Hi, we keep getting asked by people who film indoors (estate agents, venue tours, small film crews) for a palm-sized camera drone that can fly close to people and furniture. I want a guarded FPV pusher quadcopter, 85 mm motor to motor on the diagonal, on 1.6-inch propellers. Plan on 5,000 a year. Keep it inside 130 x 115 x 60 mm and under 105 g without the battery. It should lift at least twice its flying weight and run 3.6 minutes per pack at about 55 W average. It has to survive a walking-pace bump, say 2 m/s, with the pack staying put and nothing broken. The picture mustn't show motor buzz, and the pilot must be able to tilt the camera by hand from level to at least 20 degrees up.

The video set is fixed. The camera is 25.55 x 20 x 23.3 mm and 16.4 g, with M2 side threads 16 mm apart and a 140 mm cable. The transmitter is 33.5 mm square, 13 high and 15.6 g, with M2 threads on a 25.5 mm square. It wants 7.4 to 26.4 V and about 9 W, and its USB-C and memory card must stay reachable. Customers buy their own two-cell 530 mAh packs: 7.4 V, XT30 plug, 32 g, about 60 long, 17.5 wide and 11.5 to 12.5 thick. The handset link is 2.4 GHz. Settings must load over USB with no pack connected and the motors dead.

I'd like our build cost under $70 without the video set and pack. We have the usual range: machining, sheet metal, plastics and rubber moulding, several kinds of printing and electronics assembly, with outside suppliers for composites, castings, motors, cable and fasteners.

---

**What the flying and the bumps ask**

1. **Loads.** I budget 88 g dry. With the 32 g pack and some growth I size for 126 g in the air, or 31.5 g a rotor. For the bump I assume a stop from 2 m/s in 4 mm: 2²/(2 × 0.004) = 500 m/s². That puts 63 N on the craft, 16 N on the pack and 10 N on a 20 g camera head.

**Fitting four discs round a camera and a transmitter**

2. **A motor pattern wider than long.** The 85 mm diagonal lies at 39 degrees, so the motors stand at x ±33.0, y ±26.7. The discs' inner edges are then 12.5 mm from the centreline, and the hood, 12.6 mm to a side there, just reaches them. A square pattern would bring the discs in to 9.5 mm, under the shell. The hood's flange still covers about 3 mm of each front disc.

3. **Transmitter at the bottom, turned 45 degrees.** The propellers hang below the deck, so the craft needs legs anyway, and the transmitter's tray supplies them. Under the battery instead, with the same ground clearance, the transmitter would lift the cage roof from 47.7 to 60.7 mm, over the limit. Turned 45 degrees, the tray clears the discs. Set square, its corners would reach about 1.5 mm under them.

4. **Pack across the craft.** Lengthwise, a 60 mm pack starting behind the hood would reach y 44, over the receiver antenna at y 38. Across, it clears both. The price is balance: the camera leaves the centre of mass about 4 mm forward, so each front rotor carries about 36 g and each rear one 27 g.

**Lift**

5. **1103 motors, 14,000 rpm/V, driving directly.** A front rotor needs about 3.7 W of ideal power for 36 g, say 7.5 W with losses. At roughly 30,000 rpm that is 7.5/3,140 = 2.4 mN m. The motor gives 0.68 mN m/A: 4.1 at its steady 6 A and 8.2 at 12 A in bursts. A stator 2 mm high instead of 3 would hold about 2.7 mN m, which leaves too little. Two 1.5 x 4 x 2 bearings carry each shaft. Full thrust is estimated at 90 g a rotor.

**A deck that carries everything**

6. **One 2 mm plate of 7075-T6.** Carbon laminate would save about 6 g, but the sheet costs more and pressed-in nuts can split its layers. The mass limit holds without it, so the price aim decides. Two millimetres take the press nuts' 1.7 mm shanks, and leave 1 mm under the side screws where the guard's spigots enter. Full thrust at 27 mm from a side pillar is 0.9 × 27 = 24 N mm. If one 3 mm strut took it all, the stress would be 24/2 = 12 MPa.

7. **A one-piece PA6 guard.** The throat is 44 mm across, which leaves 1.5 mm at the blade tips. Three pillars carry the deck. In a bump about 90 g of deck pushes with 45 N; the two 3.4 mm spigots take that at about 3 MPa, so the screws needn't locate anything.

**Keeping buzz out and the pack in**

8. **A floating camera head.** The camera is screwed into a PC hood on four hollow silicone dampers. Each gives about 3 N/mm, so 20 g on 12 N/mm floats at about 123 Hz, a quarter of the rotors' 500 Hz in hover. A steady 10 N, as in the bump, would move it 0.8 mm; a sudden one moves it further. Screws straight to the plate would pass the buzz on. Two M2 screws are the tilt pivot; two more in 25-degree slots clamp it.

9. **A stretching TPU sleeve.** Ribs leave 11 mm of height, so every listed pack stretches the sleeve, at an estimated 8 N/mm. A key in the plate's centre window takes fore-and-aft pushes off the two screws. Sideways the sleeve has only friction: 4 N on an 11.5 mm pack and 12 N on a 12.5 mm one (friction 0.5, two faces), against 16 N. So a TPU strap passes round each end of the pack and buttons on studs on the sleeve's front and rear walls. Each of its two legs takes 8 N on 2.6 mm² beside the stud's hole, about 3 MPa. The straps leave 61 mm between them, and a longer pack stretches them.

**Power, signals and leads**

10. **One board under the deck,** on four grommets, carries the flight processor, gyro, receiver and four 12 A controllers. A conducting pair of transistors has 13 milliohms: 0.5 W at 6 A. A step-up gives the transmitter 9 V, because a loaded pack sags below 7.4 V. Diodes let USB feed only the processor, gyro and receiver.

11. **Leads.** Motor wires are soldered, as no plug that small bears 12 A. The harness to the transmitter is at least 40 mm long, so the deck can be held 25 mm up while it is plugged in. The camera's spare cable makes three turns, which are tied to a bar of the guard and stay 8 mm from the blade tips.

**Making 5,000 a year**

- Main plate: drilled and routed in one set-up, tumbled, anodised. Window corners are rounded for the cutter.
- Guard, tray: moulded PA6 with draft. Printing a guard this wide would fill a machine for few pieces; the mould serves the price aim. The tray needs one slide for its port.
- Hood: moulded PC, two slides for pivot holes and slots.
- Cage: moulded TPU, slides for the windows and the strap studs, loose cores for the bay. The studs' 0.3 mm lips strip off the slides.
- Pack straps: moulded TPU, a slide on each side for the stud holes.
- Dampers: compression moulded silicone, stripped off a bulbed pin.
- Antenna holder: printed PA12, as each splayed socket would need an angled core.
- Board: eight layers, assembled in-house.
- Bought: motors, propellers, video set, antennas, plugs, grommets, nuts, screws.

**Two halves, then close**

1. Fit sockets and grommets to the board.
2. Deck: press in the nuts, fit the motors, cage and long screws, hang the board, solder the motor wires, bring the battery plug up through the rear window on the board's leads, plug in the harness and receiver lead, pull in the dampers.
3. Push the video antennas into their holder.
4. Screw the transmitter into the tray and the guard to the tray. Add the holder, plug in antennas and camera, tie the cable.
5. Plug the harness into the transmitter, lower the deck, drive three pillar screws, snap in the receiver antenna.
6. Draw the dampers through the hood and fit the camera screws. Button the pack straps on the cage.
7. Load settings on USB, check motor directions, press on the propellers last.

For service, the propellers, the hood and the receiver antenna come off first, then three screws release the deck.

**Check against the brief**

- 85 mm diagonal, 1.6-inch propellers: met.
- Size: met as drawn, 114.7 x 104 x 53 mm with the hood nodding, against 130 x 115 x 60. That leaves the bumper 15 mm in width and 11 mm in length, both sides together.
- Mass under 105 g: about 95 g as drawn (58 g bought, 36 g made, plus leads), to be checked again with the bumper, stiffer rings, fuse and the board's chips, coils and capacitors, none of them modelled yet, which share the 10 g left. The 95 g is 7 g over my own budget, because of the aluminium and the pack straps.
- Twice its weight in thrust: to be tested; with the rear rotors held to 27/36 for balance, (180 + 135)/(105 + 32) = 2.3 estimated at the mass limit.
- 3.6 minutes at 55 W: to be tested; it takes 3.3 of the pack's 3.9 Wh.
- Bump, nothing broken: missed on a ring's free side, elsewhere to be tested. A ring struck on its free side may bend through the 1.5 mm gap and touch the blades: the assumed stop takes 4 mm. Head-on, the camera, up to 1.7 mm ahead of the rings, strikes a flat wall first. The guard needs a soft bumper outside its rings and ahead of the camera, and stiffer walls behind it, both still to be sized within the brief's width, length and mass.
- Pack stays put: to be tested. Fore and aft, a 1.4 mm TPU wall takes the 16 N. Sideways, the strap at that end takes the whole 16 N, 8 N a leg at about 3 MPa, as the friction is only estimated. Changing packs takes longer, because one strap has to be unbuttoned.
- No buzz in the picture: to be tested.
- Close to people: not shown. The rings fence the blades only sideways; a risk assessment has to settle whether fingers and hair call for a grille.
- Tilt: range met, 0 to 25 degrees against the 20 asked. Friction holds it, so a knock can shift it: the clamp screws' torque still has to be set to yield to a hand but not to a bump.
- Video set and packs: all fit (camera 20 mm in 20.2, transmitter 33.5 in 33.9, pack 17.5 in 17.7). The port, 14 x 7.4 mm, passes a 12.35 x 6.5 USB plug. The card slot is drawn 2.6 mm wide, too narrow for an 11 mm microSD card, so access has to be checked on the real transmitter.
- Settings on USB alone, 2.4 GHz link: provided for, to be tested.
- Build cost: not costed. The aluminium plate, the moulded guard and the catalogue motors and propellers serve it. Quotes and moulds have to be summed against the $70 before release.
- Other trade-offs: full throttle on all four motors is for short bursts, as the board's copper is narrow, so the flight processor times it and then cuts it back. There is no fuse or switch; the plug is the isolator. A short, or a burst set too long, could burn the board. It needs a fuse at the battery tab that outlasts the bursts; heating tests have to set both the fuse and the bursts' length. The feet stand on a 25.5 mm square, so a rough landing can tip the craft; landing trials must show whether they need spreading.

The model that follows still lacks the bumper, stiffer rings, fuse and the board's chips, coils and capacitors. It can't be released until all of them are in and the bursts' length is set.

design.py (build123d, millimetres) builds the pieces and their assembly, and ends with product, the parts list, where each made piece names the folder of its shop programs. Its other words: bodies: what moves as one, the first standing still; joins: how the copies of a body hold; joints: a tree, each at 0 in the pose drawn; holds_by: the pair that keeps a setting, or hand, or load; stops: copies that meet at the end of a range; cables: drawn only; order: each copy with the way it comes from, and how far; show: about six seconds of the product at work; flexes: a piece that bends as the hinge; in_place: wound, tied or threaded where it sits; yearly: how many are made in a year; spec: the ratings, loads, sizes and flows of such a product; drives: what moves each axis; tools: tool points with their payload; balances: it walks, flies, swims or balances. Part 1 of 2:

FILE: design.py
"""Guarded 1.6-inch pusher camera quadcopter. The nose points to -y, +x is the craft's left."""

import functools
import math

from build123d import *


LOW = (Align.CENTER, Align.CENTER, Align.MIN)
HIGH = (Align.CENTER, Align.CENTER, Align.MAX)
SIDES = (1, -1)
DRAFT = 1


def polar(radius, degrees, x=0.0, y=0.0):
    return x + radius * math.cos(math.radians(degrees)), y + radius * math.sin(math.radians(degrees))


def lean(height, degrees=DRAFT):
    return height * math.tan(math.radians(degrees))


# Layout
DIAGONAL, ARM_ANGLE = 85, 39
MOTOR_X, MOTOR_Y = polar(DIAGONAL / 2, ARM_ANGLE)
ROTORS = {"front left": (1, -1), "rear left": (1, 1), "rear right": (-1, 1), "front right": (-1, -1)}
MOTORS = [(sx * MOTOR_X, sy * MOTOR_Y) for sx, sy in ROTORS.values()]
ARM_WAYS = [math.degrees(math.atan2(y, x)) for x, y in MOTORS]
PLATE_TOP, PLATE_T = 31, 2
PLATE_Z = PLATE_TOP - PLATE_T
STACK_PITCH = 25.5  # standard whoop pattern, M2, turned 45 degrees
STACK_R = STACK_PITCH / math.sqrt(2)
STACK_HOLES = [(a * STACK_PITCH / 2, b * STACK_PITCH / 2) for a in SIDES for b in SIDES]
BOARD_Y = 3.2
BOARD_HOLES = [polar(STACK_R, a, 0, BOARD_Y) for a in (0, 180, 90, 270)]
PILLAR_X, TAIL_Y = 28.4, 27.2
PILLARS = [(PILLAR_X, 0), (-PILLAR_X, 0), (0, TAIL_Y)]
TRAY_EARS = [*PILLARS, (0, -PILLAR_X)]
FRONT_DAMPER, REAR_DAMPER = (17.2, -46.3), (13.3, -19.8)
DAMPERS = [(s * x, y) for x, y in (FRONT_DAMPER, REAR_DAMPER) for s in SIDES]
M2, M2_CLOSE, M2_CLEAR, M2_PILOT, M2_HEAD, M2_HEAD_H = 2, 2.2, 2.4, 1.6, 3.6, 1.3
SPIGOT_D, SPIGOT_H, SPIGOT_PLAY, LEAD_IN = 3.4, 0.8, 0.1, 0.3  # both ends of the side pillars enter recesses, in plate and tray
RECESS_D, RECESS_DEPTH = SPIGOT_D + SPIGOT_PLAY, SPIGOT_H + 0.2
SCREWS = {"Video screw": 5, "Tray screw": 6, "Pillar screw": 8, "Board screw": 12, "Cage screw": 14}  # lengths

# Main plate: corners are (x, y, radius), on the left half
MOTOR_PCD, MOTOR_SCREW, MOTOR_SCREW_L, MOTOR_SCREW_CLEAR, SHAFT_CLEAR = 6.6, 1.4, 3.5, 1.5, 3.5  # 1103 motor base, 3 x M1.4
PAD_R, PILLAR_PAD_R, DAMPER_PAD_R, DAMPER_HOLE, PLATE_FILLET = 2.4, 3, 3.3, 3, 1.5
PLATE_EDGE = [(4.5, -18.6, 0), (11, -23.4, 4), (15, -23.6, 0), (17.3, -45, 0), (19.6, -47, 0), (32.5, -29.6, 0),
              (33.5, -22, 0), (30.4, 0, 0), (33.5, 22, 0), (29.5, 28, 0), (16.3, 18, 0), (0, 27.6, 0)]
PLATE_WINDOWS = [[(30.2, 22.4, 0.8), (16.2, 12.4, 1.2), (19.8, 7.3, 2), (27.6, 4, 1)],
                 [(30.2, -22.4, 0.8), (27.3, -2.2, 1), (20.3, -0.6, 2), (12.4, -9.4, 1.5)],
                 [(18, -19.2, 0.8), (20.5, -39, 0.8), (28.4, -26.7, 1)],
                 [(3, 22.4, 0.8), (3, 16.4, 0.8), (13, 16.4, 0.8)],
                 [(3, -9.6, 0.8), (3, -15.4, 0.8), (12, -13, 0.8)],
                 [(12, BOARD_Y - 5.5, 0.8), (15.5, BOARD_Y, 0.8), (12, BOARD_Y + 5.5, 0.8)]]
CENTRE_WINDOW, CENTRE_ROUND = 14, 2  # under the cage, which keys into it

# Guard
GUARD_Z, GUARD_TOP, GUARD_ROUND = 15, 19.7, 0.4
GUARD_PARTING = GUARD_TOP - GUARD_ROUND
RING_IN, RING_WALL, RING_MOUTH, RING_LIP = 22, 1.1, 23.4, 24.3
THROAT_Z = 16.6
WEB_Z, WEB_IN, WEB_OUT, WEB_END = 16.9, 24, 43.4, (47.4, 8.2)
BRIDGE_Z, BRIDGE_W, NOSE_Y, NOSE_END = 17.4, 3.8, -43.5, (13.5, -36)
BRACE_W, BRACE_Y, BRACE_END = 2, -32, (10.5, -24.5)
TAIL_DECK, TAIL_BRIDGE, TAIL_END = (24.5, 31.5), (33.8, 38.7), (16.5, 43.4)
PILLAR_D, PILLAR_FLARE, PILLAR_SWEEP = 5.4, 9.5, 2.3
TAB_T, PILOT_DEPTH = 2, 5.2
TIE_BAR_W, TIE_BAR_Z = 1.6, 18.1  # between the front rings: the camera's spare cable is tied to it
TAIL_PILLAR_TOP = PLATE_Z - TAB_T
POCKET = [(WEB_Z, 31.4, 41, 5.4), (18.2, 31.4, 39.4, 5), (20, 31.2, 35.6, 3.8), (22.4, 31, 32.8, 2)]  # (z, from x, to x, width): cores the pillars' feet

# Camera: a bought unit, 25.55 x 20 x 23.3, with M2 side threads 16 apart
CAMERA_L, CAMERA_W, BEZEL_D, CAMERA_HOLES, LENS_REACH = 25.55, 20, 23.3, 16, 15.7
GLASS_D, BEZEL_T, CAMERA_THREAD = 14.5, 2.6, 3.6
BEZEL_RIM, BEZEL_SINK, BEZEL_NOTCH, NOTCH_WAYS = 1, 0.3, 2.4, (60, 120, 240, 300)
CASE_SCREW_D, CASE_SCREW_Y = 2.2, -3.2
PIVOT_Y, PIVOT_Z, TILT, TILT_RANGE = -36.5, 25.5, 22, (0, 25)

# Hood: rows are (y, half width, crease x, crease z, crown z)
DAMPER_GAP, FLANGE_T, HOOD_WALL, HOOD_BLEND = 4.5, 2, 1.5, 0.9
FLANGE_Z = PLATE_TOP + DAMPER_GAP
FLANGE_TOP = FLANGE_Z + FLANGE_T
HOOD_ROWS = [(-51, 13.1, 8.2, 52, 54.6), (-46.5, 13.1, 8, 51, 53.5), (-42, 13, 7.7, 49.9, 52.2), (-37.5, 12.8, 7.2, 48.7, 50.7),
             (-33, 12.6, 6.7, 47.3, 49), (-29, 12.3, 6.2, 45.7, 47.1), (-25.5, 11.9, 5.7, 44, 45.1), (-22.5, 11.1, 5.2, 42, 42.9),
             (-20, 9.9, 4.7, 39.9, 40.5), (-18, 8.4, 4.2, 37.6, 38), (-17.2, 7.6, 4, 36.5, 36.8)]
BROW = [(-49.5, FLANGE_TOP), (-45.5, 43.8), (-41.7, 53.5)]
FLANGE_X, FLANGE_BACK, EAR_R = 15.2, -16.8, 3.7
CHEEK_IN, CHEEK_OUT, SKIRT_OUT, CHEEK_DRAFT = CAMERA_W / 2 + 0.1, 12.6, 12, 0.5  # the first two at the clamp screw, the third at the pivot
CLAMP_Z = PIVOT_Z + CAMERA_HOLES
CHEEK = [(-41.5, FLANGE_Z + 1, 0), (-38.5, 45, 2), (-32.5, 45, 8), (-26.4, 42.9, 2.5), (-25.8, FLANGE_Z + 1, 0)]
SKIRT = [(-43.9, 50, 0), (-43.2, 25.5, 2), (PIVOT_Y, 21.5, 4), (-27.6, 26, 2), (-26, 50, 0)]
LUG_ROOM = (-39.2, -27.4, 43.8)  # clears the camera's upper lugs
VENT_Y, VENT_L, VENT_W, NOTCH_W, NOTCH_Y = -27.6, 9, 9, 6, -19.6

# Damper
BALL_D, DAMPER_HEAD, DAMPER_HEAD_H, DAMPER_BORE = 6.2, 5, 1.5, 1.4
BALL_SEAT, BALL_HOLLOW, BALL_END = 4, 3, 0.6  # the hollow ball, of 30 Shore A, gives 1 mm under 3 N, so the head floats at 125 Hz or less, under the rotors' 500
DAMPER_MOUTH = 2  # the lower bore, which stretches over the hollow's core as the damper is stripped
NOD = 2  # degrees: 1 mm of give at the front dampers

# Motor 1103, from its mounting face towards the propeller
BELL_D, BELL_FROM, BELL_TO, PROP_SEAT, SHAFT_D, SHAFT_TO = 14.2, 3.2, 9, 9.5, 1.5, 14.2
BASE_T, BASE_LOBE, TUBE_D, TUBE_TO = 1.9, 2.6, 5, 7.6
STATOR_D, STATOR_H, STATOR_FROM, TEETH, TOOTH_W = 11, 3, 4.2, 9, 1
POLES, MAGNET_T, AIR_GAP, CAP_T = 12, 0.7, 0.2, 0.9
BEARING_D, BEARING_W, BEARING_AT = 4, 2, (1.2, 5.6)  # 681X, 1.5 x 4 x 2
CLIP_AT, CLIP_T, GROOVE_D, WASHER_T = 0.65, 0.3, 1.1, 0.2

# Propeller: rows are (radius, leading edge, trailing edge, their drops below the seat, thickness). The sections' middles lie level, so the root is pulled and hardly bent.
HUB_D, HUB_H, BLADES, CAMBER, BLADE_LAND = 5, 5, 4, 0.055, 0.15
PROP_BORE = 1.49  # plain bore, sized by its maker to press on the whole 1.5 shaft: 13 MPa in the hub, and 45 mN m of grip against the motor's 8
BLADE_ROWS = [(1.6, 1.5, -1.2, 1.3, 3.7, 1.1), (4, 2.6, -1.1, 1.2, 3.9, 0.9), (7, 3.9, -0.9, 0.9, 4, 0.75), (10, 5.3, -0.8, 0.9, 4.3, 0.65),
              (12.5, 6, -1, 1, 4.4, 0.6), (15, 5.4, -1.4, 1.3, 4.3, 0.55), (17.5, 4.3, -1.9, 1.5, 3.9, 0.5), (20.3, 2.9, -2.5, 1.6, 3.3, 0.45)]
PROP_TURNS = (4, 0, 0, 0)

# Battery cage
BAY_W, BAY_H, CAGE_L, CAGE_WALL, CAGE_FLOOR, CAGE_ROOF = 17.7, 12.5, 16.6, 1.4, 2.2, 2  # the bay takes a 2S 530 mAh pack
CAGE_WINDOW, ROOF_WINDOW, CAGE_SEAT, CAGE_KEY_H, CAGE_KEY_W = 9.6, 10.2, 0.9, 1.5, 1.6  # the key under the floor
WING = [(CAGE_L / 2 - 1, 9.7), (15.3, 9.7), (20, 3.9), (25.4, 2.7)]
WING_POCKET = [(11.6, -8, 0.8), (22, 0, 1.9), (11.6, 8, 0.8)]
GRIP_H, GRIP_W, GRIP_CREST = 1.5, 1.6, 5  # soft ramped ribs under the roof: packs 11.5 to 13 high stretch the sleeve, at 8 N a millimetre
TREAD_PITCH, TREAD_W, TREAD_DEPTH = 1.8, 0.5, 0.2
STRAP_T, STRAP_W, STRAP_END, STRAP_TAB = 1.2, 5, 30.5, 2  # a strap round each end of the pack takes its sideways push, 16 N in a bump
STUD_D, STUD_HEAD, STUD_HEAD_H, STUD_X, STUD_Z = 2.8, 3.4, 0.8, 6.5, 9  # on the sleeve's walls, beside the windows

# Antennas and their holder
WHIP_FOOT, WHIP_SPLAY, WHIP_RAKE = (8.4, 28.4, 25), 26, 21
WHIP_D, WHIP_CORE, WHIP_L, WHIP_TIP, SOCKET_D, SOCKET_L = 3, 1.1, 18.5, 3, 5.2, 8.5
SOCKET_BORE, WAIST_D, WAIST = 3.1, 2.4, (1.5, 2.7, 4.3, 5.5)  # a ramped ring bites the antenna's soft sleeve
DIPOLE_Y, DIPOLE_Z, DIPOLE_L, DIPOLE_D, BALUN_L, BALUN_D, STEM_L = 38.3, 32, 51, 2.3, 14, 4.8, 4.5
CLIP_FROM, CLIP_TO, CLIP_D, CLIP_MOUTH, CLIP_WAY = 7.4, 16.5, 5.6, 1.7, 135
HOLDER_Z, HOLDER_TOP, HOLDER_W, HOLDER_Y = 23.4, 30.6, 10, (24.4, 33)
HOLDER_ARM = [(25.6, HOLDER_Z, 0), (35, HOLDER_Z, 5), (40.4, 28.4, 3), (40, DIPOLE_Z - 1.4, 0), (35.6, DIPOLE_Z - 1.4, 0), (32.5, 27.6, 2), (25.6, 26.4, 0)]
ARM_TO = 12

# Transmitter (33.5 x 33.5 x 13, M2 on the 25.5 square) and its tray
VTX_W, VTX_H, VTX_Z, VTX_THREAD = 33.5, 13, 4, 3.6
TRAY_WALL, TRAY_PLAY, TRAY_EAR_T, TRAY_EAR_D, FOOT_D, FOOT_SOLE, FOOT_BORE, FOOT_SINK = 1.2, 0.2, 2, 5.6, 10.4, 8.2, 4.4, 2.2
TRAY_Z = VTX_Z - TRAY_WALL
TRAY_VENT, PORT_L, PORT_H, PORT_Z = 19, 25, 5, 8.4
USB_PORT_L, USB_PORT_H, PORT_FLARE = 14, 7.4, 10  # passes the largest USB Type-C overmould, 12.35 x 6.5
VTX_HOLES = [polar(STACK_R, a) for a in range(0, 360, 90)]
VTX_BAY, COAX_AT, CAMERA_PLUG, CAMERA_PLUG_AT, HARNESS_SOCKET = 0.6, (1.9, 13), (6, 3, 2.8), (-7.5, -4), (-12.5, 3)  # sockets in a shallow bay on top
LOOP_Z, COAX_TURN, HARNESS_TURN, HARNESS_R = 17.8, (4.7, 5, 16.9), (10.2, -1.5), 5.3  # the leads' slack lies on the transmitter
CAMERA_CABLE_D, COIL_R, COIL_TURNS, COIL_TILT = 1.5, 6, 3, 5  # the spare length of the camera's 140 mm cable is coiled round the front board screw, clear of it
COIL_FRONT = BOARD_Y - STACK_R - COIL_R
TIE_BAR_Y = COIL_FRONT - CAMERA_CABLE_D / 2 - TIE_BAR_W / 2
TIE_W, TIE_T, TIE_HEAD = 2.5, 1, (4.7, 5, 3.6)  # cable tie 2.5 x 100

# Control board
BOARD_W, BOARD_T, BOARD_CORNER = 34, 1.2, 8.5
NUT_T, NUT_AF = 1.6, 4  # ISO 4032 M2, nylon: it carries the grommet
PRESS_NUT_D, PRESS_NUT_HOLE, PRESS_NUT_SHANK, KNURL = 4.5, 3, 1.7, 0.05  # makes each board screw a post of the plate, however soft the cage under its head
GROMMET_L, GROMMET_HEAD, GROMMET_D, GROMMET_WAIST = 6.6, 1.1, 4.6, 3  # short end up
BOARD_Z = PLATE_Z - NUT_T - GROMMET_HEAD - BOARD_T
BATTERY_TAB, BATTERY_HOLE = (-15.5, -5.5, 24.6), 2.15
BATTERY_PADS = {"minus": (-12.9, 22), "plus": (-8.3, 22)}
USB_TAB, USB_SOCKET = (-23.2, 5.8, 13.8), (4.25, 6, 2.9)  # 1 mm four-pin, for the USB lead
USB_SOCKET_AT = (USB_TAB[0] + 3.3, sum(USB_TAB[1:]) / 2)
STAGES = ((270, 1), (0, 1), (90, 1), (180, -1))  # for each rotor, the way that its edge of the board faces, and the hand of its three half bridges
LEG_PITCH, LEG_SHIFT, MOTOR_PAD_ROW, MOTOR_WIRE_HOLE = 6.6, 1.3, 15.7, 0.7  # each ends in a plated hole for a motor wire
VIDEO_SOCKET_AT, VIDEO_SOCKET, VIDEO_PLUG, RADIO_SOCKET_AT = (0, -6.9), (8, 2.9, 4.2), (6.8, 1.8, 3.6), (7.4, 2.4)  # 1 mm six-pin and U.FL
HARNESS_AT = Pos(*HARNESS_SOCKET, LOOP_Z - VTX_Z) * Rot(Z=90) * Rot(X=-90) * Rot(Z=180)
PLUG_GRIP = 0.025  # interference on each side of a plug

# Battery plug and lead
LEAD_D = 2
XT30_L, XT30_W, XT30_T, XT30_PITCH, XT30_COLLAR, XT30_AT = 10, 10.2, 5.2, 5, 1, (-5, 21, 46.3)
XT30_PINS = {"minus": 1, "plus": -1}  # XT30: minus at the chamfered end, which is up; plus at the square end


def outline(corners):
    """A face from corners (x, y, radius)."""
    face = Face(Wire.make_polygon([c[:2] for c in corners]))
    for x, y, radius in corners:
        if radius:
            face = face.fillet_2d(radius, [face.vertices().sort_by_distance((x, y, 0))[0]])
    return face if face.normal_at().Z > 0 else -face


def both_halves(points):
    return [*points, *((-x, *rest) for x, *rest in reversed(points) if x)]


def hollow_corners(face):
    """The vertices at which a face's outer edge turns inward."""
    found = []
    for vertex in face.outer_wire().vertices():
        around = [polar(0.05, a, vertex.X, vertex.Y) for a in range(5, 360, 15)]
        if sum(face.is_inside((*p, vertex.Z)) for p in around) > 13:
            found.append(vertex)
    return found


def motor_screws(k):
    return [polar(MOTOR_PCD / 2, ARM_WAYS[k] + a, *MOTORS[k]) for a in (0, 120, 240)]


def motor_pads(k):
    """Where a rotor's three wires are soldered, in the board's plane."""
    way, hand = STAGES[k]
    return [tuple((Rot(Z=way) * Pos(MOTOR_PAD_ROW, lane * LEG_PITCH - hand * LEG_SHIFT)).position)[:2] for lane in (1, 0, -1)]


def make_main_plate():
    with BuildPart() as plate:
        with BuildSketch() as truss:
            add(outline(both_halves(PLATE_EDGE)))
            for place, way in zip(MOTORS, ARM_WAYS):
                add(Pos(place) * outline([(*polar(MOTOR_PCD / 2 + 2 * PAD_R, way + a), PAD_R) for a in (0, 120, 240)]))
            with Locations(*PILLARS):
                Circle(PILLAR_PAD_R)
            with Locations(*DAMPERS[:2]):
                Circle(DAMPER_PAD_R)
            fillet(hollow_corners(truss.face()), PLATE_FILLET)
            for window in PLATE_WINDOWS:
                for side in SIDES:
                    add(outline([(side * x, y, r) for x, y, r in window]), mode=Mode.SUBTRACT)
            with Locations((0, BOARD_Y)):
                RectangleRounded(CENTRE_WINDOW, CENTRE_WINDOW, CENTRE_ROUND, mode=Mode.SUBTRACT)
        extrude(amount=PLATE_T)
        with Locations(*MOTORS):
            Hole(SHAFT_CLEAR / 2)
        with Locations(*(p for k in range(4) for p in motor_screws(k))):
            Hole(MOTOR_SCREW_CLEAR / 2)
        with Locations(*PILLARS):
            Hole(M2_CLEAR / 2)
        with Locations(*PILLARS[:2]):
            Cylinder(RECESS_D / 2, RECESS_DEPTH, align=LOW, mode=Mode.SUBTRACT)
        with Locations(*BOARD_HOLES):
            Hole(PRESS_NUT_HOLE / 2)
            Cone(PRESS_NUT_HOLE / 2 + LEAD_IN, PRESS_NUT_HOLE / 2, LEAD_IN, align=LOW, mode=Mode.SUBTRACT)
        with Locations(*DAMPERS):
            Hole(DAMPER_HOLE / 2)
    return plate.part


@functools.cache
def duct_air():
    """The room inside one ring: a bell mouth that runs on up the pillars' flanks."""
    with BuildPart() as air:
        with BuildSketch(Plane.XZ):
            with BuildLine():
                wall = Polyline((RING_MOUTH, GUARD_TOP), (RING_LIP + 0.1, GUARD_TOP + 2), (RING_LIP + 0.35, PLATE_TOP), (0, PLATE_TOP), (0, GUARD_Z - 1),
                                (RING_IN - lean(1), GUARD_Z - 1), (RING_IN + lean(THROAT_Z - GUARD_Z), THROAT_Z))
                TangentArc(wall @ 1, (RING_MOUTH, GUARD_TOP), tangent=wall % 1)
            make_face()
        revolve(axis=Axis.Z)
    return air.part


def pillar_section(z, side):
    """An ellipse across a side pillar, which sweeps out into the web."""
    fade = math.exp((GUARD_TOP - z) / PILLAR_SWEEP) - math.exp((GUARD_TOP - PLATE_Z) / PILLAR_SWEEP)
    half = PILLAR_D / 2 + lean(PLATE_Z - z, 2)
    inner, outer = PILLAR_X - half - 0.4 * fade, PILLAR_X + half + PILLAR_FLARE * fade + lean(PLATE_Z - z, 5)
    return Face(Wire(Edge.make_ellipse((outer - inner) / 2 + 0.01, half + 1.9 * fade, Plane((side * (inner + outer) / 2, 0, z), (side, 0, 0), (0, 0, 1)))))


def spigot():
    with BuildPart() as peg:
        Cone(SPIGOT_D / 2, SPIGOT_D / 2 - lean(SPIGOT_H), SPIGOT_H, align=LOW)
        chamfer(peg.edges().group_by(Axis.Z)[-1], LEAD_IN)
    return peg.part


def make_guard():
    with BuildPart() as disc:
        with BuildSketch(Plane.XZ):
            with BuildLine():
                foot = Polyline((RING_LIP - GUARD_ROUND, GUARD_TOP), (0, GUARD_TOP), (0, GUARD_Z), (RING_IN + RING_WALL, GUARD_Z),
                                (RING_IN + RING_WALL + lean(THROAT_Z - GUARD_Z), THROAT_Z))
                TangentArc(foot @ 1, (RING_LIP, GUARD_PARTING), tangent=foot % 1)
                RadiusArc((RING_LIP, GUARD_PARTING), foot @ 0, -GUARD_ROUND)
            make_face()
        revolve(axis=Axis.Z)
    with BuildPart() as webs:
        with BuildSketch(Plane.XY.offset(WEB_Z)):  # between front and rear rings
            with BuildLine():
                x, y = WEB_END
                ThreePointArc((x, -y), (WEB_OUT, 0), (x, y))
                Polyline((x, y), (WEB_IN, y), (WEB_IN, -y), (x, -y))
            make_face()
            mirror(about=Plane.YZ)
        extrude(amount=GUARD_TOP - WEB_Z)
        with BuildSketch(Plane.XY.offset(BRIDGE_Z)):  # tail bridge
            with BuildLine():
                x, y = TAIL_END
                ThreePointArc((x, y), (0, TAIL_BRIDGE[1]), (-x, y))
                Polyline((-x, y), (-x, TAIL_BRIDGE[0]), (x, TAIL_BRIDGE[0]), (x, y))
            make_face()
        extrude(amount=GUARD_TOP - BRIDGE_Z)
        fillet([e for e in webs.edges().group_by(Axis.Z)[-1] if e.geom_type == GeomType.CIRCLE], GUARD_ROUND)
    with BuildPart() as guard:
        with Locations(*MOTORS):
            add(disc.part)
        add(webs.part)
        with BuildSketch(Plane.XY.offset(BRIDGE_Z)):  # nose bridge and tail deck
            x, y = NOSE_END
            Polygon(*both_halves([(0, NOSE_Y), (x, y), (x, y + BRIDGE_W), (0, NOSE_Y + BRIDGE_W)]), align=None)
            with Locations((0, sum(TAIL_DECK) / 2)):
                Rectangle(2 * x, TAIL_DECK[1] - TAIL_DECK[0])
        extrude(amount=GUARD_PARTING - BRIDGE_Z)
        with BuildSketch(Plane.XY.offset(GUARD_PARTING)):  # brace for the tray's front ear
            x, y = BRACE_END
            Polygon(*both_halves([(0, BRACE_Y), (x, y), (x, y + BRACE_W), (0, BRACE_Y + BRACE_W)]), align=None)
        extrude(amount=GUARD_Z - GUARD_PARTING, taper=DRAFT)
        with BuildSketch(Plane.XY.offset(GUARD_PARTING)):  # bar for the cable tie
            with Locations((0, TIE_BAR_Y)):
                Rectangle(2 * BRACE_END[0], TIE_BAR_W)
        extrude(amount=TIE_BAR_Z - GUARD_PARTING, taper=DRAFT)
        with Locations(*((*p, GUARD_Z) for p in TRAY_EARS)):
            Cone(PILLAR_D / 2 - 0.4, PILLAR_D / 2 - 0.3, GUARD_PARTING - GUARD_Z, align=LOW)
        with Locations((0, TAIL_Y, GUARD_PARTING)):
            Cone(PILLAR_D / 2 - 0.3, PILLAR_D / 2 - 0.5, TAIL_PILLAR_TOP - GUARD_PARTING, align=LOW)
        for side in SIDES:
            loft([pillar_section(GUARD_TOP + h, side) for h in (-0.1, 0.4, 1, 1.8, 2.8, 4, 5.5, 7.3, PLATE_Z - GUARD_TOP)])
        with Locations(*MOTORS):
            add(duct_air(), mode=Mode.SUBTRACT)
        for side in SIDES:
            loft([Pos(side * (a + b) / 2, 0, z) * Face(Wire(Edge.make_ellipse((b - a) / 2 + 0.2, width / 2))) for z, a, b, width in POCKET], ruled=True, mode=Mode.SUBTRACT)
        with Locations(*((*p, PLATE_Z) for p in PILLARS[:2]), *(Pos(*p, GUARD_Z) * Rot(X=180) for p in PILLARS[:2])):
            add(spigot())
        for (x, y), foot in zip(TRAY_EARS, (SPIGOT_H, SPIGOT_H, 0, 0)):  # pilots for thread-forming M2 screws
            with Locations((x, y, GUARD_Z - foot)):
                Cone(M2_PILOT / 2 + 0.03, M2_PILOT / 2 - 0.03, PILOT_DEPTH + foot, align=LOW, mode=Mode.SUBTRACT)
        for (x, y), top in zip(PILLARS, (PLATE_Z + SPIGOT_H, PLATE_Z + SPIGOT_H, TAIL_PILLAR_TOP)):
            with Locations((x, y, top)):
                Cone(M2_PILOT / 2 - 0.05, M2_PILOT / 2 + 0.05, top - GUARD_Z - PILOT_DEPTH - 1, align=HIGH, mode=Mode.SUBTRACT)
        with Locations((0, TAIL_Y, TAIL_PILLAR_TOP)):
            Cone(M2_PILOT / 2, M2_PILOT / 2 + LEAD_IN, LEAD_IN, align=HIGH, mode=Mode.SUBTRACT)
    return guard.part


def arch(y, half, crease_x, crease_z, crown, foot):
    """A section of the hood: two flanks, and a crown between the creases."""
    rise = crease_z - foot
    run = half - crease_x
    flanks = [Edge.make_bezier((s * half, y, foot), (s * (half - lean(0.55 * rise, 2)), y, foot + 0.55 * rise),
                               (s * (half - 0.12 * run), y, foot + 0.82 * rise), (s * crease_x, y, crease_z)) for s in SIDES]
    top = Edge.make_three_point_arc((crease_x, y, crease_z), (0, y, crown), (-crease_x, y, crease_z))
    return Wire([Edge.make_line((-half, y, foot), (half, y, foot)), flanks[0], top, flanks[1].reversed()])


@functools.cache
def hood_skin():
    return Solid.make_loft([arch(*row, FLANGE_Z + 0.5) for row in HOOD_ROWS])


def hood_skirts(top):
    """The two walls that hold the camera, up to that height."""
    with BuildPart() as skirts:
        with BuildSketch(Plane.XZ):
            inside = [(CHEEK_IN + lean(CLAMP_Z - z, CHEEK_DRAFT), z) for z in (top, GUARD_TOP)]
            outside = [(SKIRT_OUT + lean(z - PIVOT_Z, CHEEK_DRAFT), z) for z in (GUARD_TOP, top)]
            Polygon(*inside, *outside, align=None)
            mirror(about=Plane.YZ)
        extrude(amount=60)
        with BuildSketch(Plane.YZ):
            add(outline(SKIRT))
        extrude(amount=FLANGE_X, both=True, mode=Mode.INTERSECT)
    return skirts.part


@functools.cache
def hood_room():
    """The room under the hood, less the cheeks that hold the camera."""
    rows = []
    for (y, half, crease_x, crease_z, crown), after in zip(HOOD_ROWS[:-1], HOOD_ROWS[1:]):
        slope = math.atan2(crown - after[4], after[0] - y)
        back, down = HOOD_WALL * math.sin(slope), HOOD_WALL * math.cos(slope)
        rows.append(arch(y - back, half - HOOD_WALL, crease_x - 0.6, crease_z - down, crown - down, FLANGE_Z - 0.5))
    with BuildPart() as room:
        add(Solid.make_loft(rows))
        with BuildSketch(Plane.YZ):
            front, back, top = LUG_ROOM
            add(outline([(front - 0.2, FLANGE_Z - 0.4, 0), (back + 0.2, FLANGE_Z - 0.4, 0), (back, top - 1.5, 1.5), (PIVOT_Y + 3, top, 0), (front, top, 1.5)]))
        extrude(amount=CHEEK_IN + 0.5, both=True)
        add(hood_skirts(SKIRT[0][1]), mode=Mode.SUBTRACT)
    return room.part


def ahead_of_brow():
    with BuildPart() as ahead:
        with BuildSketch(Plane.YZ):
            with BuildLine():
                ThreePointArc(*BROW)
                Polyline(BROW[2], (BROW[2][0], 60), (-70, 60), (-70, FLANGE_Z), (BROW[0][0], FLANGE_Z), BROW[0])
            make_face()
        extrude(amount=30, both=True)
    return ahead.part


def hood_vents():
    """The vent in the crown and the notch for the camera cable."""
    with BuildPart() as vents:
        with BuildSketch(Plane.XY.offset(FLANGE_TOP + 3)):
            with Locations((0, VENT_Y)):
                RectangleRounded(VENT_W - 0.3, VENT_L - 0.3, 2)
        extrude(amount=12, taper=-1.5)
        with BuildSketch(Plane.XY.offset(FLANGE_Z)):
            with Locations((0, NOTCH_Y + 3)):
                RectangleRounded(NOTCH_W, 6, 2)
        extrude(amount=7, taper=-1.5)
    return vents.part


def tilt_holes():
    """Pivot hole and arc slot, in the plane of a cheek."""
    with BuildSketch() as holes:
        SlotArc(Edge.make_circle(CAMERA_HOLES, Plane((PIVOT_Y, PIVOT_Z, 0)), 90 - TILT_RANGE[1], 90 - TILT_RANGE[0]), M2_CLOSE)
        with Locations((PIVOT_Y, PIVOT_Z)):
            Circle(M2_CLOSE / 2)
    return holes.sketch


@functools.cache
def hood_blank():
    """The hood before it is hollowed."""
    with BuildPart() as blank:
        with BuildSketch(Plane.XY.offset(FLANGE_Z)) as flange:
            Polygon(*both_halves([(FRONT_DAMPER[0], BROW[0][0]), (FRONT_DAMPER[0], FRONT_DAMPER[1]), (FLANGE_X, FRONT_DAMPER[1]), (FLANGE_X, REAR_DAMPER[1]), (REAR_DAMPER[0], FLANGE_BACK)]), align=None)
            with Locations(*DAMPERS):
                Circle(EAR_R)
            fillet([v for v in hollow_corners(flange.face()) if v.Y > FRONT_DAMPER[1]], 2)
        extrude(amount=FLANGE_T)
        fillet(blank.edges().group_by(Axis.Z)[-1], 0.5)
        add(hood_skin())
        with BuildPart() as cheeks:
            with BuildSketch(Plane.YZ):
                add(outline(CHEEK))
            extrude(amount=FLANGE_X, both=True)
            with BuildSketch(Plane.XZ):
                Polygon(*both_halves([(CHEEK_OUT + lean(CLAMP_Z - z, CHEEK_DRAFT), z) for z in (FLANGE_Z, 50)]), align=None)
            extrude(amount=60, mode=Mode.INTERSECT)
            fillet([e for e in cheeks.edges() if abs(e.center().X) > CHEEK_IN and e.center().Z > FLANGE_TOP], HOOD_BLEND)
        fillet([e for e in blank.edges() if abs(e.center().Z - FLANGE_TOP) < 0.02 and e.center().Y > FRONT_DAMPER[1] and e.distance_to(hood_skin()) < 0.01], HOOD_BLEND)
    return blank.part


def make_camera_hood():
    with BuildPart() as hood:
        add(hood_blank())
        add(hood_room(), mode=Mode.SUBTRACT)
        add(hood_skirts(FLANGE_Z + 1))
        add(ahead_of_brow(), mode=Mode.SUBTRACT)
        add(hood_vents(), mode=Mode.SUBTRACT)
        with BuildSketch(Plane.YZ):
            add(tilt_holes())
        extrude(amount=FLANGE_X, both=True, mode=Mode.SUBTRACT)
        with Locations(*((*p, FLANGE_Z) for p in DAMPERS)):
            Hole(DAMPER_HOLE / 2)
            Cone(DAMPER_HOLE / 2 + LEAD_IN, DAMPER_HOLE / 2, LEAD_IN, align=LOW, mode=Mode.SUBTRACT)
    return hood.part


def damper_room():
    """The two bores, and the hollow in the ball, which tapers into the lower one."""
    bore, mouth, hollow = DAMPER_BORE / 2, DAMPER_MOUTH / 2, BALL_HOLLOW / 2
    low, high, roof = -PLATE_T - DAMPER_HEAD_H, DAMPER_GAP + FLANGE_T + DAMPER_HEAD_H, DAMPER_GAP - BALL_END
    with BuildPart() as room:
        with BuildSketch(Plane.XZ):
            add(outline([(0, low, 0), (mouth, low, 0), (mouth, BALL_END, 0), (hollow, 2 * BALL_END, 0.5), (hollow, roof, 0.5), (bore, roof, 0), (bore, high, 0), (0, high, 0)]))
        revolve(axis=Axis.Z)
    return room.part


def make_damper():
    """Stands on the plate's top face. The domed head leads through the plate."""
    neck, head, seat, tip = DAMPER_HOLE / 2, DAMPER_HEAD / 2, BALL_SEAT / 2, DAMPER_MOUTH / 2 + 0.3
    low, top = -PLATE_T - DAMPER_HEAD_H, DAMPER_GAP + FLANGE_T
    with BuildPart() as damper:
        with BuildSketch(Plane.XZ) as half:
            with BuildLine():
                Polyline((seat, 0), (neck, 0), (neck, -PLATE_T), (head, -PLATE_T), (head, -PLATE_T - 0.3))
                RadiusArc((head, -PLATE_T - 0.3), (tip, low), head)
                Polyline((tip, low), (0, low), (0, top + DAMPER_HEAD_H), (head, top + DAMPER_HEAD_H), (head, top), (neck, top), (neck, DAMPER_GAP), (seat, DAMPER_GAP))
                ThreePointArc((seat, DAMPER_GAP), (BALL_D / 2, DAMPER_GAP / 2), (seat, 0))
            make_face()
            fillet(half.vertices().group_by(Axis.Y)[-1].sort_by(Axis.X)[-1], 0.5)
        revolve(axis=Axis.Z)
        add(damper_room(), mode=Mode.SUBTRACT)
    return damper.part


def cage_bay():
    """The opening for the pack, with the groove along its floor."""
    with BuildSketch() as bay:
        with Locations((0, CAGE_FLOOR)):
            add(outline(both_halves([(BAY_W / 2, 0, 0), (BAY_W / 2, BAY_H, 1.2)])))
            Rectangle(0.5, 1.2)
    return bay.sketch


def cage_window():
    with BuildSketch() as window:
        with Locations((0, CAGE_FLOOR + 1 + CAGE_WINDOW / 2)):
            RectangleRounded(CAGE_WINDOW, CAGE_WINDOW, 0.6)
    return window.sketch


def strap_stud():
    with BuildPart() as stud:
        Cylinder(STUD_D / 2, STRAP_T, align=LOW)
        with Locations((0, 0, STRAP_T)):
            Cone(STUD_HEAD / 2, STUD_D / 2, STUD_HEAD_H, align=LOW)
    return stud.part


def make_battery_cage():
    """A TPU sleeve that stretches round the pack. Stands on the plate, about the board's centre."""
    roof = CAGE_FLOOR + BAY_H
    height = roof + CAGE_ROOF
    with BuildPart() as wing:
        with BuildSketch():
            Polygon(*((x, -y) for x, y in WING), *reversed(WING), align=None)
        extrude(amount=CAGE_FLOOR)
        with BuildSketch(Plane.XY.offset(CAGE_FLOOR)):  # tread that grips the pack
            for way in (45, -45):
                with Locations(Location((STACK_R, 0), way)):
                    with GridLocations(TREAD_PITCH, 0, 15, 1):
                        Rectangle(TREAD_W, 30)
            Rectangle(CAGE_L + 0.6, 40, mode=Mode.SUBTRACT)
            offset(outline(WING_POCKET), TREAD_W, mode=Mode.SUBTRACT)
        extrude(amount=-TREAD_DEPTH, mode=Mode.SUBTRACT)
        with BuildSketch(Plane.XY.offset(CAGE_SEAT)):
            add(outline(WING_POCKET))
            with Locations((STACK_R, 0)):
                Circle(M2_HEAD / 2 + 0.3)
        extrude(amount=CAGE_FLOOR, mode=Mode.SUBTRACT)
        with BuildSketch():
            add(outline([(x, y - BOARD_Y, r) for x, y, r in PLATE_WINDOWS[-1]]))
        extrude(amount=CAGE_FLOOR, mode=Mode.SUBTRACT)
        with Locations((STACK_R, 0)):
            Hole(M2_CLOSE / 2)
    with BuildPart() as cage:
        with BuildSketch(Plane.YZ) as sleeve:
            Rectangle(BAY_W + 2 * CAGE_WALL, height, align=(Align.CENTER, Align.MIN))
            fillet(sleeve.vertices().group_by(Axis.Y)[-1], 3)
            add(cage_bay(), mode=Mode.SUBTRACT)
        extrude(amount=CAGE_L / 2, both=True)
        chamfer([e for e in cage.edges() if abs(e.center().X) > CAGE_L / 2 - 0.01 and e.center().Z > CAGE_FLOOR + 1], LEAD_IN)
        with BuildSketch(Plane.XZ):
            add(cage_window())
        extrude(amount=BAY_W, both=True, mode=Mode.SUBTRACT)
        with BuildSketch(Plane.XY.offset(height)):
            RectangleRounded(ROOF_WINDOW, ROOF_WINDOW, 0.6)
        extrude(amount=-CAGE_ROOF - 1, mode=Mode.SUBTRACT)
        for side in SIDES:
            with BuildSketch(Plane.XZ.offset(side * ROOF_WINDOW / 2)):
                Polygon(*both_halves([(GRIP_CREST / 2, roof - GRIP_H), (CAGE_L / 2 - 2 * LEAD_IN, roof)]), align=None)
            extrude(amount=side * GRIP_W)
        with BuildSketch():  # the key takes the pack's push in a crash
            RectangleRounded(CENTRE_WINDOW - SPIGOT_PLAY, CENTRE_WINDOW - SPIGOT_PLAY, CENTRE_ROUND)
            offset(amount=-CAGE_KEY_W, mode=Mode.SUBTRACT)
        extrude(amount=-CAGE_KEY_H)
        chamfer(cage.faces().sort_by(Axis.Z)[0].outer_wire().edges(), LEAD_IN)
        with Locations(*(Pos(x * STUD_X, y * (BAY_W / 2 + CAGE_WALL), STUD_Z) * Rot(X=-90 * y) for x in SIDES for y in SIDES)):
            add(strap_stud())
        with PolarLocations(0, 2):
            add(wing.part)
    return cage.part


def make_pack_strap():
    """Drawn buttoned on the cage's studs, round the pack's left end. Shares the cage's origin."""
    wall, end, bend = BAY_W / 2 + CAGE_WALL, BAY_W / 2, CAGE_L / 2 + 0.5
    half = [(STRAP_END, end, 0.5), (bend, wall, 0), (STRAP_TAB, wall, 0), (STRAP_TAB, wall + STRAP_T, 0), (bend, wall + STRAP_T, 0), (STRAP_END + STRAP_T, end + STRAP_T, 0.5 + STRAP_T)]
    with BuildPart() as strap:
        with BuildSketch(Plane.XY.offset(STUD_Z - STRAP_W / 2)):
            add(outline([*half, *((x, -y, radius) for x, y, radius in reversed(half))]))
        extrude(amount=STRAP_W)
        with Locations(Pos(STUD_X, 0, STUD_Z) * Rot(X=90)):
            Cylinder(STUD_D / 2, 2 * BAY_W, mode=Mode.SUBTRACT)
    return strap.part


def whip_place(side):
    x, y, z = WHIP_FOOT
    return Pos(side * x, y, z) * Rot(X=-WHIP_RAKE) * Rot(Y=side * WHIP_SPLAY)


def socket_bore():
    """Open at both ends: the antenna goes in from below, so its plug needn't pass."""
    with BuildPart() as bore:
        with BuildSketch(Plane.XZ):
            wall = zip((SOCKET_BORE / 2, WAIST_D / 2, WAIST_D / 2, SOCKET_BORE / 2), WAIST)
            Polygon((0, -SOCKET_L), (SOCKET_BORE / 2, -SOCKET_L), *wall, (SOCKET_BORE / 2, SOCKET_L + 1), (0, SOCKET_L + 1), align=None)
        revolve(axis=Axis.Z)
    return bore.part


def make_antenna_holder():
    with BuildPart() as holder:
        with BuildSketch(Plane.YZ):
            add(outline([(HOLDER_Y[0], HOLDER_Z, 0), (HOLDER_Y[1], HOLDER_Z, 0), (HOLDER_Y[1], HOLDER_TOP, 1.5), (HOLDER_Y[0], HOLDER_TOP, 0)]))
        extrude(amount=HOLDER_W / 2, both=True)
        for side in SIDES:
            with BuildSketch(Plane.YZ.offset(side * (HOLDER_W / 2 - 1))):
                add(outline([(HOLDER_ARM[0][0], HOLDER_Z, 0), (HOLDER_Y[1] - 0.5, HOLDER_Z, 0), (HOLDER_Y[1] - 0.5, TAIL_PILLAR_TOP + 0.4, 1), (HOLDER_ARM[0][0], TAIL_PILLAR_TOP + 0.4, 1)]))
            extrude(amount=side * (CLIP_FROM - HOLDER_W / 2 + 2))
            with BuildPart() as arm:
                with BuildSketch(Plane.YZ.offset(side * CLIP_FROM)):
                    add(outline(HOLDER_ARM))
                extrude(amount=side * (ARM_TO - CLIP_FROM))
            with BuildSketch(Plane.YZ.offset(side * CLIP_FROM)):
                with Locations((DIPOLE_Y, DIPOLE_Z)):
                    Circle(CLIP_D / 2)
            extrude(amount=side * (CLIP_TO - CLIP_FROM))
            with Locations(whip_place(side)):
                Cylinder(SOCKET_D / 2, SOCKET_L - 2, align=LOW)
                with Locations((0, 0, SOCKET_L - 2)):
                    Cone(SOCKET_D / 2, SOCKET_BORE / 2 + 0.75, 2, align=LOW)
        with Locations(*(whip_place(side) for side in SIDES)):
            add(socket_bore(), mode=Mode.SUBTRACT)
        with BuildSketch(Plane.YZ):
            with Locations(Location((DIPOLE_Y, DIPOLE_Z), CLIP_WAY)):
                Circle(DIPOLE_D / 2)
                Polygon((0, -CLIP_MOUTH / 2), (1.6, -CLIP_MOUTH / 2), (3.2, -1.4), (3.2, 1.4), (1.6, CLIP_MOUTH / 2), (0, CLIP_MOUTH / 2), align=None)
        extrude(amount=CLIP_TO, both=True, mode=Mode.SUBTRACT)
        with BuildSketch(Plane.XY.offset(PLATE_Z)):  # the plate's tail keys it
            with Locations((0, 0.4)):
                Polygon(*both_halves([corner[:2] for corner in PLATE_EDGE[-2:]]), align=None)
            with Locations((0, TAIL_Y)):
                Circle(PILLAR_PAD_R + 0.5)
        extrude(amount=PLATE_T, mode=Mode.SUBTRACT)
        with BuildSketch(Plane.XY.offset(TAIL_PILLAR_TOP)):  # the guard's rear pillar enters
            with Locations((0, TAIL_Y - 2)):
                SlotCenterToCenter(4, PILLAR_D - 0.2, rotation=90)
        extrude(amount=HOLDER_Z - TAIL_PILLAR_TOP, mode=Mode.SUBTRACT)
        with Locations((0, TAIL_Y)):
            Hole(M2_CLEAR / 2)
        split(bisect_by=Plane.XY.offset(HOLDER_Z))
    return holder.part


def tray_room():
    with BuildPart() as room:
        with BuildSketch(Plane.XY.offset(VTX_Z)):
            RectangleRounded(VTX_W + 2 * TRAY_PLAY, VTX_W + 2 * TRAY_PLAY, (VTX_W - STACK_PITCH) / 2 + TRAY_PLAY)
        extrude(amount=GUARD_Z - VTX_Z, taper=-DRAFT)
    return room.part


def tray_port(reach=3):
    """The window for USB socket and memory card, on the front left face. It flares outward."""
    with BuildPart() as port:
        for length, height in ((PORT_L, PORT_H), (USB_PORT_L, USB_PORT_H)):
            with BuildSketch(Plane.XZ.offset(VTX_W / 2)):
                with Locations((0, PORT_Z)):
                    RectangleRounded(length, height, 1)
            extrude(amount=reach, taper=-PORT_FLARE)
    return port.part


def make_transmitter_tray():
    """Square to its own axes; it is fitted turned 45 degrees."""
    ears = [((x + y) / math.sqrt(2), (y - x) / math.sqrt(2)) for x, y in TRAY_EARS]
    width = VTX_W + 2 * (TRAY_PLAY + TRAY_WALL)
    with BuildPart() as tray:
        with BuildSketch(Plane.XY.offset(TRAY_Z)):
            RectangleRounded(width, width, (width - STACK_PITCH) / 2)
        extrude(amount=GUARD_Z - TRAY_Z, taper=-DRAFT)
        fillet(tray.edges().group_by(Axis.Z)[0], 0.8)
        with BuildSketch(Plane.XY.offset(GUARD_Z)):
            for x, y in ears:
                SlotCenterPoint((0.87 * x, 0.87 * y), (x, y), TRAY_EAR_D)
        extrude(amount=-TRAY_EAR_T)
        with Locations(*STACK_HOLES):
            Cone(FOOT_SOLE / 2, FOOT_D / 2, TRAY_Z + 0.9, align=LOW)
        fillet(tray.edges().group_by(Axis.Z)[0], 0.8)
        add(tray_room(), mode=Mode.SUBTRACT)
        add(tray_port(), mode=Mode.SUBTRACT)
        with BuildSketch():  # cooling air for the transmitter
            RectangleRounded(TRAY_VENT, TRAY_VENT, 3)
        extrude(amount=VTX_Z, mode=Mode.SUBTRACT)
        with Locations(*STACK_HOLES):
            Cylinder(FOOT_BORE / 2, FOOT_SINK, align=LOW, mode=Mode.SUBTRACT)
        with Locations(*STACK_HOLES, *ears):
            Hole(M2_CLEAR / 2)
        with Locations(*((*p, GUARD_Z) for p in ears[:2])):
            Cone(RECESS_D / 2, RECESS_D / 2 + lean(SPIGOT_H), SPIGOT_H, align=HIGH, mode=Mode.SUBTRACT)
    return tray.part


def make_control_board():
    with BuildPart() as board:
        with BuildSketch():
            half, (left, right, tip), (reach, low, high) = BOARD_W / 2, BATTERY_TAB, USB_TAB
            add(outline([(-half, -half, BOARD_CORNER), (half, -half, BOARD_CORNER), (half, half, BOARD_CORNER), (right, half, 1), (right, tip, 2), (left, tip, 2),
                         (-half - 0.5, high, 1), (reach, high, 1), (reach, low, 1), (-half, low, 1)]))
        extrude(amount=BOARD_T)
        with Locations(*STACK_HOLES):
            Hole(GROMMET_WAIST / 2)
        with Locations(*BATTERY_PADS.values()):
            Hole(BATTERY_HOLE / 2)
        with Locations(*(p for k in range(4) for p in motor_pads(k))):
            Hole(MOTOR_WIRE_HOLE / 2)
    return board.part


# Bought parts

def make_motor_base():
    with BuildPart() as base:
        with BuildSketch() as foot:
            Circle(MOTOR_PCD / 2)
            with PolarLocations(MOTOR_PCD / 2, 3):
                Circle(BASE_LOBE / 2)
            fillet(foot.vertices(), 1)
        extrude(amount=BASE_T)
        Cylinder(TUBE_D / 2 + 0.4, STATOR_FROM, align=LOW)
        Cylinder(TUBE_D / 2, TUBE_TO, align=LOW)
        Hole(BEARING_D / 2 - 0.3)
        Cylinder(BEARING_D / 2, BEARING_AT[0] + BEARING_W, align=LOW, mode=Mode.SUBTRACT)
        with Locations((0, 0, BEARING_AT[1])):
            Cylinder(BEARING_D / 2, BEARING_W, align=LOW, mode=Mode.SUBTRACT)
        with PolarLocations(MOTOR_PCD / 2, 3):
            Cylinder(MOTOR_SCREW / 2, BASE_T + 0.3, align=LOW, mode=Mode.SUBTRACT)
    return base.part


def make_stator_stack():
    with BuildPart() as stack:
        with BuildSketch(Plane.XY.offset(STATOR_FROM)):
            Circle(STATOR_D / 2)
            Circle(STATOR_D / 2 - 0.4, mode=Mode.SUBTRACT)
            with PolarLocations(STATOR_D / 2, TEETH, 180 / TEETH):
                Rectangle(2, 0.7, mode=Mode.SUBTRACT)
            with PolarLocations(STATOR_D / 2 - 1.5, TEETH):
                Rectangle(2.6, TOOTH_W)
            Circle(TUBE_D / 2 + 0.5)
            Circle(TUBE_D / 2, mode=Mode.SUBTRACT)
        extrude(amount=STATOR_H)
    return stack.part


def make_stator_winding():
    with BuildPart() as coil:
        with BuildSketch(Plane.YZ.offset(TUBE_D / 2 + 0.6)):
            with Locations((0, STATOR_FROM + STATOR_H / 2)):
                RectangleRounded(TOOTH_W + 1.1, STATOR_H + 1.4, 0.8)
        extrude(amount=1.8)
        fillet(coil.edges().group_by(Axis.X)[-1], 0.4)
        with Locations((0, 0, STATOR_FROM)):
            Box(STATOR_D, TOOTH_W, STATOR_H, align=LOW, mode=Mode.SUBTRACT)
    with BuildPart() as winding:
        with PolarLocations(0, TEETH):
            add(coil.part)
        with BuildSketch(Plane.XY.offset(STATOR_FROM - 0.5)):  # the wires that link the coils
            Circle(TUBE_D / 2 + 0.95)
            Circle(TUBE_D / 2 + 0.5, mode=Mode.SUBTRACT)
        extrude(amount=0.4)
    return winding.part


def ring(outer, inner, start, height):
    with BuildPart() as part:
        with BuildSketch(Plane.XY.offset(start)):
            Circle(outer / 2)
            Circle(inner / 2, mode=Mode.SUBTRACT)
        extrude(amount=height)
    return part.part


def make_bearing_outer_ring():
    return ring(BEARING_D, 2.4, 0, BEARING_W)


def make_bearing_inner_ring():
    return ring(2.3, SHAFT_D, 0, BEARING_W)


def make_rotor_ring():
    return ring(BELL_D, STATOR_D + 2 * (AIR_GAP + MAGNET_T), BELL_FROM, BELL_TO - CAP_T - BELL_FROM)


def make_rotor_magnet():
    with BuildPart() as magnet:
        with BuildSketch(Plane.XZ):
            with Locations((STATOR_D / 2 + AIR_GAP, BELL_FROM + 0.3)):
                Rectangle(MAGNET_T, STATOR_H + 1, align=(Align.MIN, Align.MIN))
        revolve(axis=Axis.Z, revolution_arc=0.8 * 360 / POLES)
    return magnet.part


def make_rotor_cap():
    inner = STATOR_D / 2 + AIR_GAP + MAGNET_T
    with BuildPart() as cap:
        with BuildSketch(Plane.XZ):
            Polygon((SHAFT_D / 2, TUBE_TO), (1.1, TUBE_TO), (1.1, TUBE_TO + 0.3), (2, TUBE_TO + 0.3), (2.6, BELL_TO - 0.7), (inner - 0.5, BELL_TO - 0.7), (inner - 0.5, TUBE_TO), (inner, TUBE_TO),
                    (inner, BELL_TO - CAP_T), (BELL_D / 2, BELL_TO - CAP_T), (BELL_D / 2, BELL_TO - 0.3), (BELL_D / 2 - 0.3, BELL_TO), (HUB_D / 2, BELL_TO + 0.2), (HUB_D / 2 - 0.5, PROP_SEAT), (SHAFT_D / 2, PROP_SEAT), align=None)
        revolve(axis=Axis.Z)
        with BuildSketch() as windows:  # between three spokes
            Circle(inner - 0.6)
            Circle(HUB_D / 2 - 0.2, mode=Mode.SUBTRACT)
            with PolarLocations(inner / 2, 3):
                Rectangle(inner, 1.3, mode=Mode.SUBTRACT)
            fillet(windows.vertices(), 0.5)
        extrude(amount=PROP_SEAT, mode=Mode.SUBTRACT)
    return cap.part


def make_motor_shaft():
    with BuildPart() as shaft:
        with Locations((0, 0, 0.2)):
            Cylinder(SHAFT_D / 2, SHAFT_TO - 0.2, align=LOW)
        chamfer(shaft.edges().filter_by(GeomType.CIRCLE), 0.2)
        add(ring(SHAFT_D + 1, GROOVE_D, CLIP_AT, CLIP_T), mode=Mode.SUBTRACT)
    return shaft.part


def make_shaft_washer():
    return ring(2.3, SHAFT_D, BEARING_AT[0] - WASHER_T - 0.05, WASHER_T + 0.05)


def make_shaft_clip():
    with BuildPart() as clip:
        add(ring(2.8, GROOVE_D, CLIP_AT, CLIP_T))
        with Locations((1, 0, 0)):
            Box(2, GROOVE_D - 0.2, 2, align=LOW, mode=Mode.SUBTRACT)
    return clip.part


def blade_edges(row, hand):
    """Upper and lower arcs of a blade's section, each from leading to trailing edge. The seat is z = 0."""
    radius, lead, trail, lead_drop, trail_drop, thick = row
    a, b = Vector(radius, hand * lead, -lead_drop), Vector(radius, hand * trail, -trail_drop)
    middle, steep = (a + b) / 2 + Vector(0, 0, CAMBER * (b - a).length), (b - a).length / (lead - trail)
    return [Edge.make_three_point_arc(a + Vector(0, 0, s * steep * BLADE_LAND / 2), middle + Vector(0, 0, s * steep * thick / 2), b + Vector(0, 0, s * steep * BLADE_LAND / 2)) for s in SIDES]


def propeller(hand):
    """hand 1 turns anticlockwise, seen from above."""
    sections = []
    for row in BLADE_ROWS:
        upper, lower = blade_edges(row, hand)
        sections.append(Wire([upper, Edge.make_line(upper @ 1, lower @ 1), lower.reversed(), Edge.make_line(lower @ 0, upper @ 0)]))
    with BuildPart() as prop:
        Cone(HUB_D / 2 + lean(HUB_H), HUB_D / 2, HUB_H, align=HIGH)
        with PolarLocations(0, BLADES):
            add(Solid.make_loft(sections))
        Hole(PROP_BORE / 2)
        Cone(PROP_BORE / 2, PROP_BORE / 2 + LEAD_IN, LEAD_IN, align=HIGH, mode=Mode.SUBTRACT)
    return prop.part


def make_propeller_ccw():
    return propeller(1)


def make_propeller_cw():
    return propeller(-1)

def make_camera_body():
    """About the pivot, level, looking along -y."""
    middle = CAMERA_HOLES / 2
    back = CAMERA_L - LENS_REACH
    with BuildPart() as body:
        with BuildSketch(Plane.XZ.offset(-4)):
            with Locations((0, middle)):
                RectangleRounded(CAMERA_W - 0.4, CAMERA_W - 0.4, 5)
        extrude(amount=9)
        with BuildSketch(Plane.XZ.offset(-4)):
            with Locations((0, middle)):
                RectangleRounded(15, 15, 4)
        extrude(amount=4 - back)
        with BuildSketch(Plane.XZ.offset(-back)):  # cooling fins
            with Locations((0, middle)):
                with GridLocations(2, 0, 6, 1):
                    Rectangle(0.9, 16)
        extrude(amount=1.2, mode=Mode.SUBTRACT)
        with BuildSketch(Plane.XZ):
            with Locations((0, middle)):
                Circle(CAMERA_W / 2 - 0.6)
        extrude(amount=LENS_REACH - BEZEL_T)
        with BuildPart() as bezel:
            with BuildSketch(Plane.XZ.offset(LENS_REACH)) as front:
                with Locations((0, middle)):
                    Circle(BEZEL_D / 2)
                    Rectangle(CAMERA_W, BEZEL_D + 1, mode=Mode.INTERSECT)
                fillet([v for v in front.vertices() if abs(abs(v.X) - CAMERA_W / 2) < 0.01], 2)
            extrude(amount=-BEZEL_T)
            chamfer(bezel.edges().group_by(Axis.Y)[0], 0.5)
            with BuildSketch(Plane.XZ.offset(LENS_REACH)):  # the face lies sunk in a notched rim
                offset(front.sketch_local, -BEZEL_RIM)
                with Locations(*(Location(polar(BEZEL_D / 2 - BEZEL_RIM, a, 0, middle), a) for a in NOTCH_WAYS)):
                    Rectangle(2 * BEZEL_RIM, BEZEL_NOTCH)
            extrude(amount=-BEZEL_SINK, mode=Mode.SUBTRACT)
            with BuildSketch(Plane.XZ.offset(LENS_REACH)):
                with Locations((0, middle)):
                    Circle(GLASS_D / 2 + 0.4)
            extrude(amount=-BEZEL_SINK - 0.3, mode=Mode.SUBTRACT)
            with BuildSketch(Plane.XZ.offset(LENS_REACH)):
                with Locations((0, middle)):
                    Circle(GLASS_D / 2)
            extrude(amount=-2, mode=Mode.SUBTRACT)
        with BuildSketch(Plane.XY.offset(middle + CAMERA_W / 2)):  # a flush screw head on top of the case
            with Locations((0, CASE_SCREW_Y)):
                Circle(CASE_SCREW_D / 2 + 0.2)
                Circle(CASE_SCREW_D / 2, mode=Mode.SUBTRACT)
                Rectangle(1.3, 0.3)
                Rectangle(0.3, 1.3)
        extrude(amount=-0.5, mode=Mode.SUBTRACT)
        with BuildSketch(Plane.YZ):
            with Locations((0, 0), (0, CAMERA_HOLES)):
                Circle(2)
        extrude(amount=CAMERA_W / 2, both=True)
        for side in SIDES:
            with BuildSketch(Plane.YZ.offset(side * CAMERA_W / 2)):
                with Locations((0, 0), (0, CAMERA_HOLES)):
                    Circle(M2 / 2)
            extrude(amount=-side * (CAMERA_THREAD + 0.6), mode=Mode.SUBTRACT)
    return body.part


def make_camera_lens():
    with BuildPart() as lens:
        with BuildSketch(Plane.XY.offset(CAMERA_HOLES / 2)):
            with BuildLine():
                front = -LENS_REACH
                Polyline((0, front - 0.5), (0, front + 2), (GLASS_D / 2, front + 2), (GLASS_D / 2, front + 0.5))
                ThreePointArc((GLASS_D / 2, front + 0.5), (5, front - 0.1), (2.4, front - 0.4))
                Line((2.4, front - 0.4), (2, front - 0.1))
                TangentArc((0, front - 0.5), (2, front - 0.1), tangent=(1, 0))
            make_face()
        revolve(axis=Axis((0, 0, CAMERA_HOLES / 2), (0, 1, 0)))
    return lens.part


def make_transmitter():
    with BuildPart() as unit:
        with BuildSketch():
            RectangleRounded(VTX_W, VTX_W, (VTX_W - STACK_PITCH) / 2, rotation=45)
        extrude(amount=VTX_H)
        chamfer(unit.edges().group_by(Axis.Z)[-1], 0.5)
        with BuildSketch():  # cooling ribs
            with Locations(Rot(Z=45)):
                with GridLocations(2.2, 0, 8, 1):
                    Rectangle(1.1, TRAY_VENT - 2)
        extrude(amount=1, mode=Mode.SUBTRACT)
        face = Plane(origin=(*polar(VTX_W / 2, -45), PORT_Z - VTX_Z), x_dir=(1, 1, 0), z_dir=(1, -1, 0))
        with BuildSketch(face):  # USB-C socket's cover, bind button and card slot
            SlotOverall(10.4, 4.6)
            SlotOverall(9.4, 3.6, mode=Mode.SUBTRACT)
            with Locations((-9.5, 0), (9.5, 0)):
                RectangleRounded(2.6, 3, 0.5)
        extrude(amount=-0.8, mode=Mode.SUBTRACT)
        with BuildSketch(Plane.XY.offset(VTX_H)):
            RectangleRounded(VTX_W - 3, VTX_W - 3, 3, rotation=45)
        extrude(amount=-VTX_BAY, mode=Mode.SUBTRACT)
        with Locations(*((side * COAX_AT[0], COAX_AT[1], VTX_H - VTX_BAY) for side in SIDES)):
            add(make_radio_socket())
        with Locations((*CAMERA_PLUG_AT, VTX_H - VTX_BAY - 0.8)):
            add(make_camera_plug(PLUG_GRIP), mode=Mode.SUBTRACT)
        with Locations(HARNESS_AT * Pos(Z=1.2)):
            add(make_video_socket())
        with Locations(*VTX_HOLES):
            Cylinder(M2 / 2, VTX_THREAD + 0.6, align=LOW, mode=Mode.SUBTRACT)
    return unit.part


def make_video_antenna():
    with BuildPart() as whip:
        Cylinder(WHIP_D / 2, WHIP_L, align=LOW)
        chamfer(whip.edges().filter_by(GeomType.CIRCLE), 0.3)
        Hole(WHIP_CORE / 2)
    return whip.part


def make_antenna_core():
    with BuildPart() as core:
        Cylinder(WHIP_CORE / 2, WHIP_L + WHIP_TIP, align=LOW)
    return core.part


def make_receiver_antenna():
    with BuildPart() as dipole:
        with BuildSketch():
            with BuildLine():
                arm, end = DIPOLE_D / 2, DIPOLE_L / 2
                Line((-end, 0), (end, 0))
                for side in SIDES:
                    RadiusArc((side * end, 0), (side * (end - arm), arm), -side * arm)
                    Polyline((side * (end - arm), arm), (side * BALUN_L / 2, arm), (side * BALUN_L / 2, arm + 0.4))
                ThreePointArc((-BALUN_L / 2, arm + 0.4), (0, BALUN_D / 2), (BALUN_L / 2, arm + 0.4))
            make_face()
        revolve(axis=Axis.X)
        Cone(1.1, 1.9, STEM_L, align=HIGH)
    return dipole.part
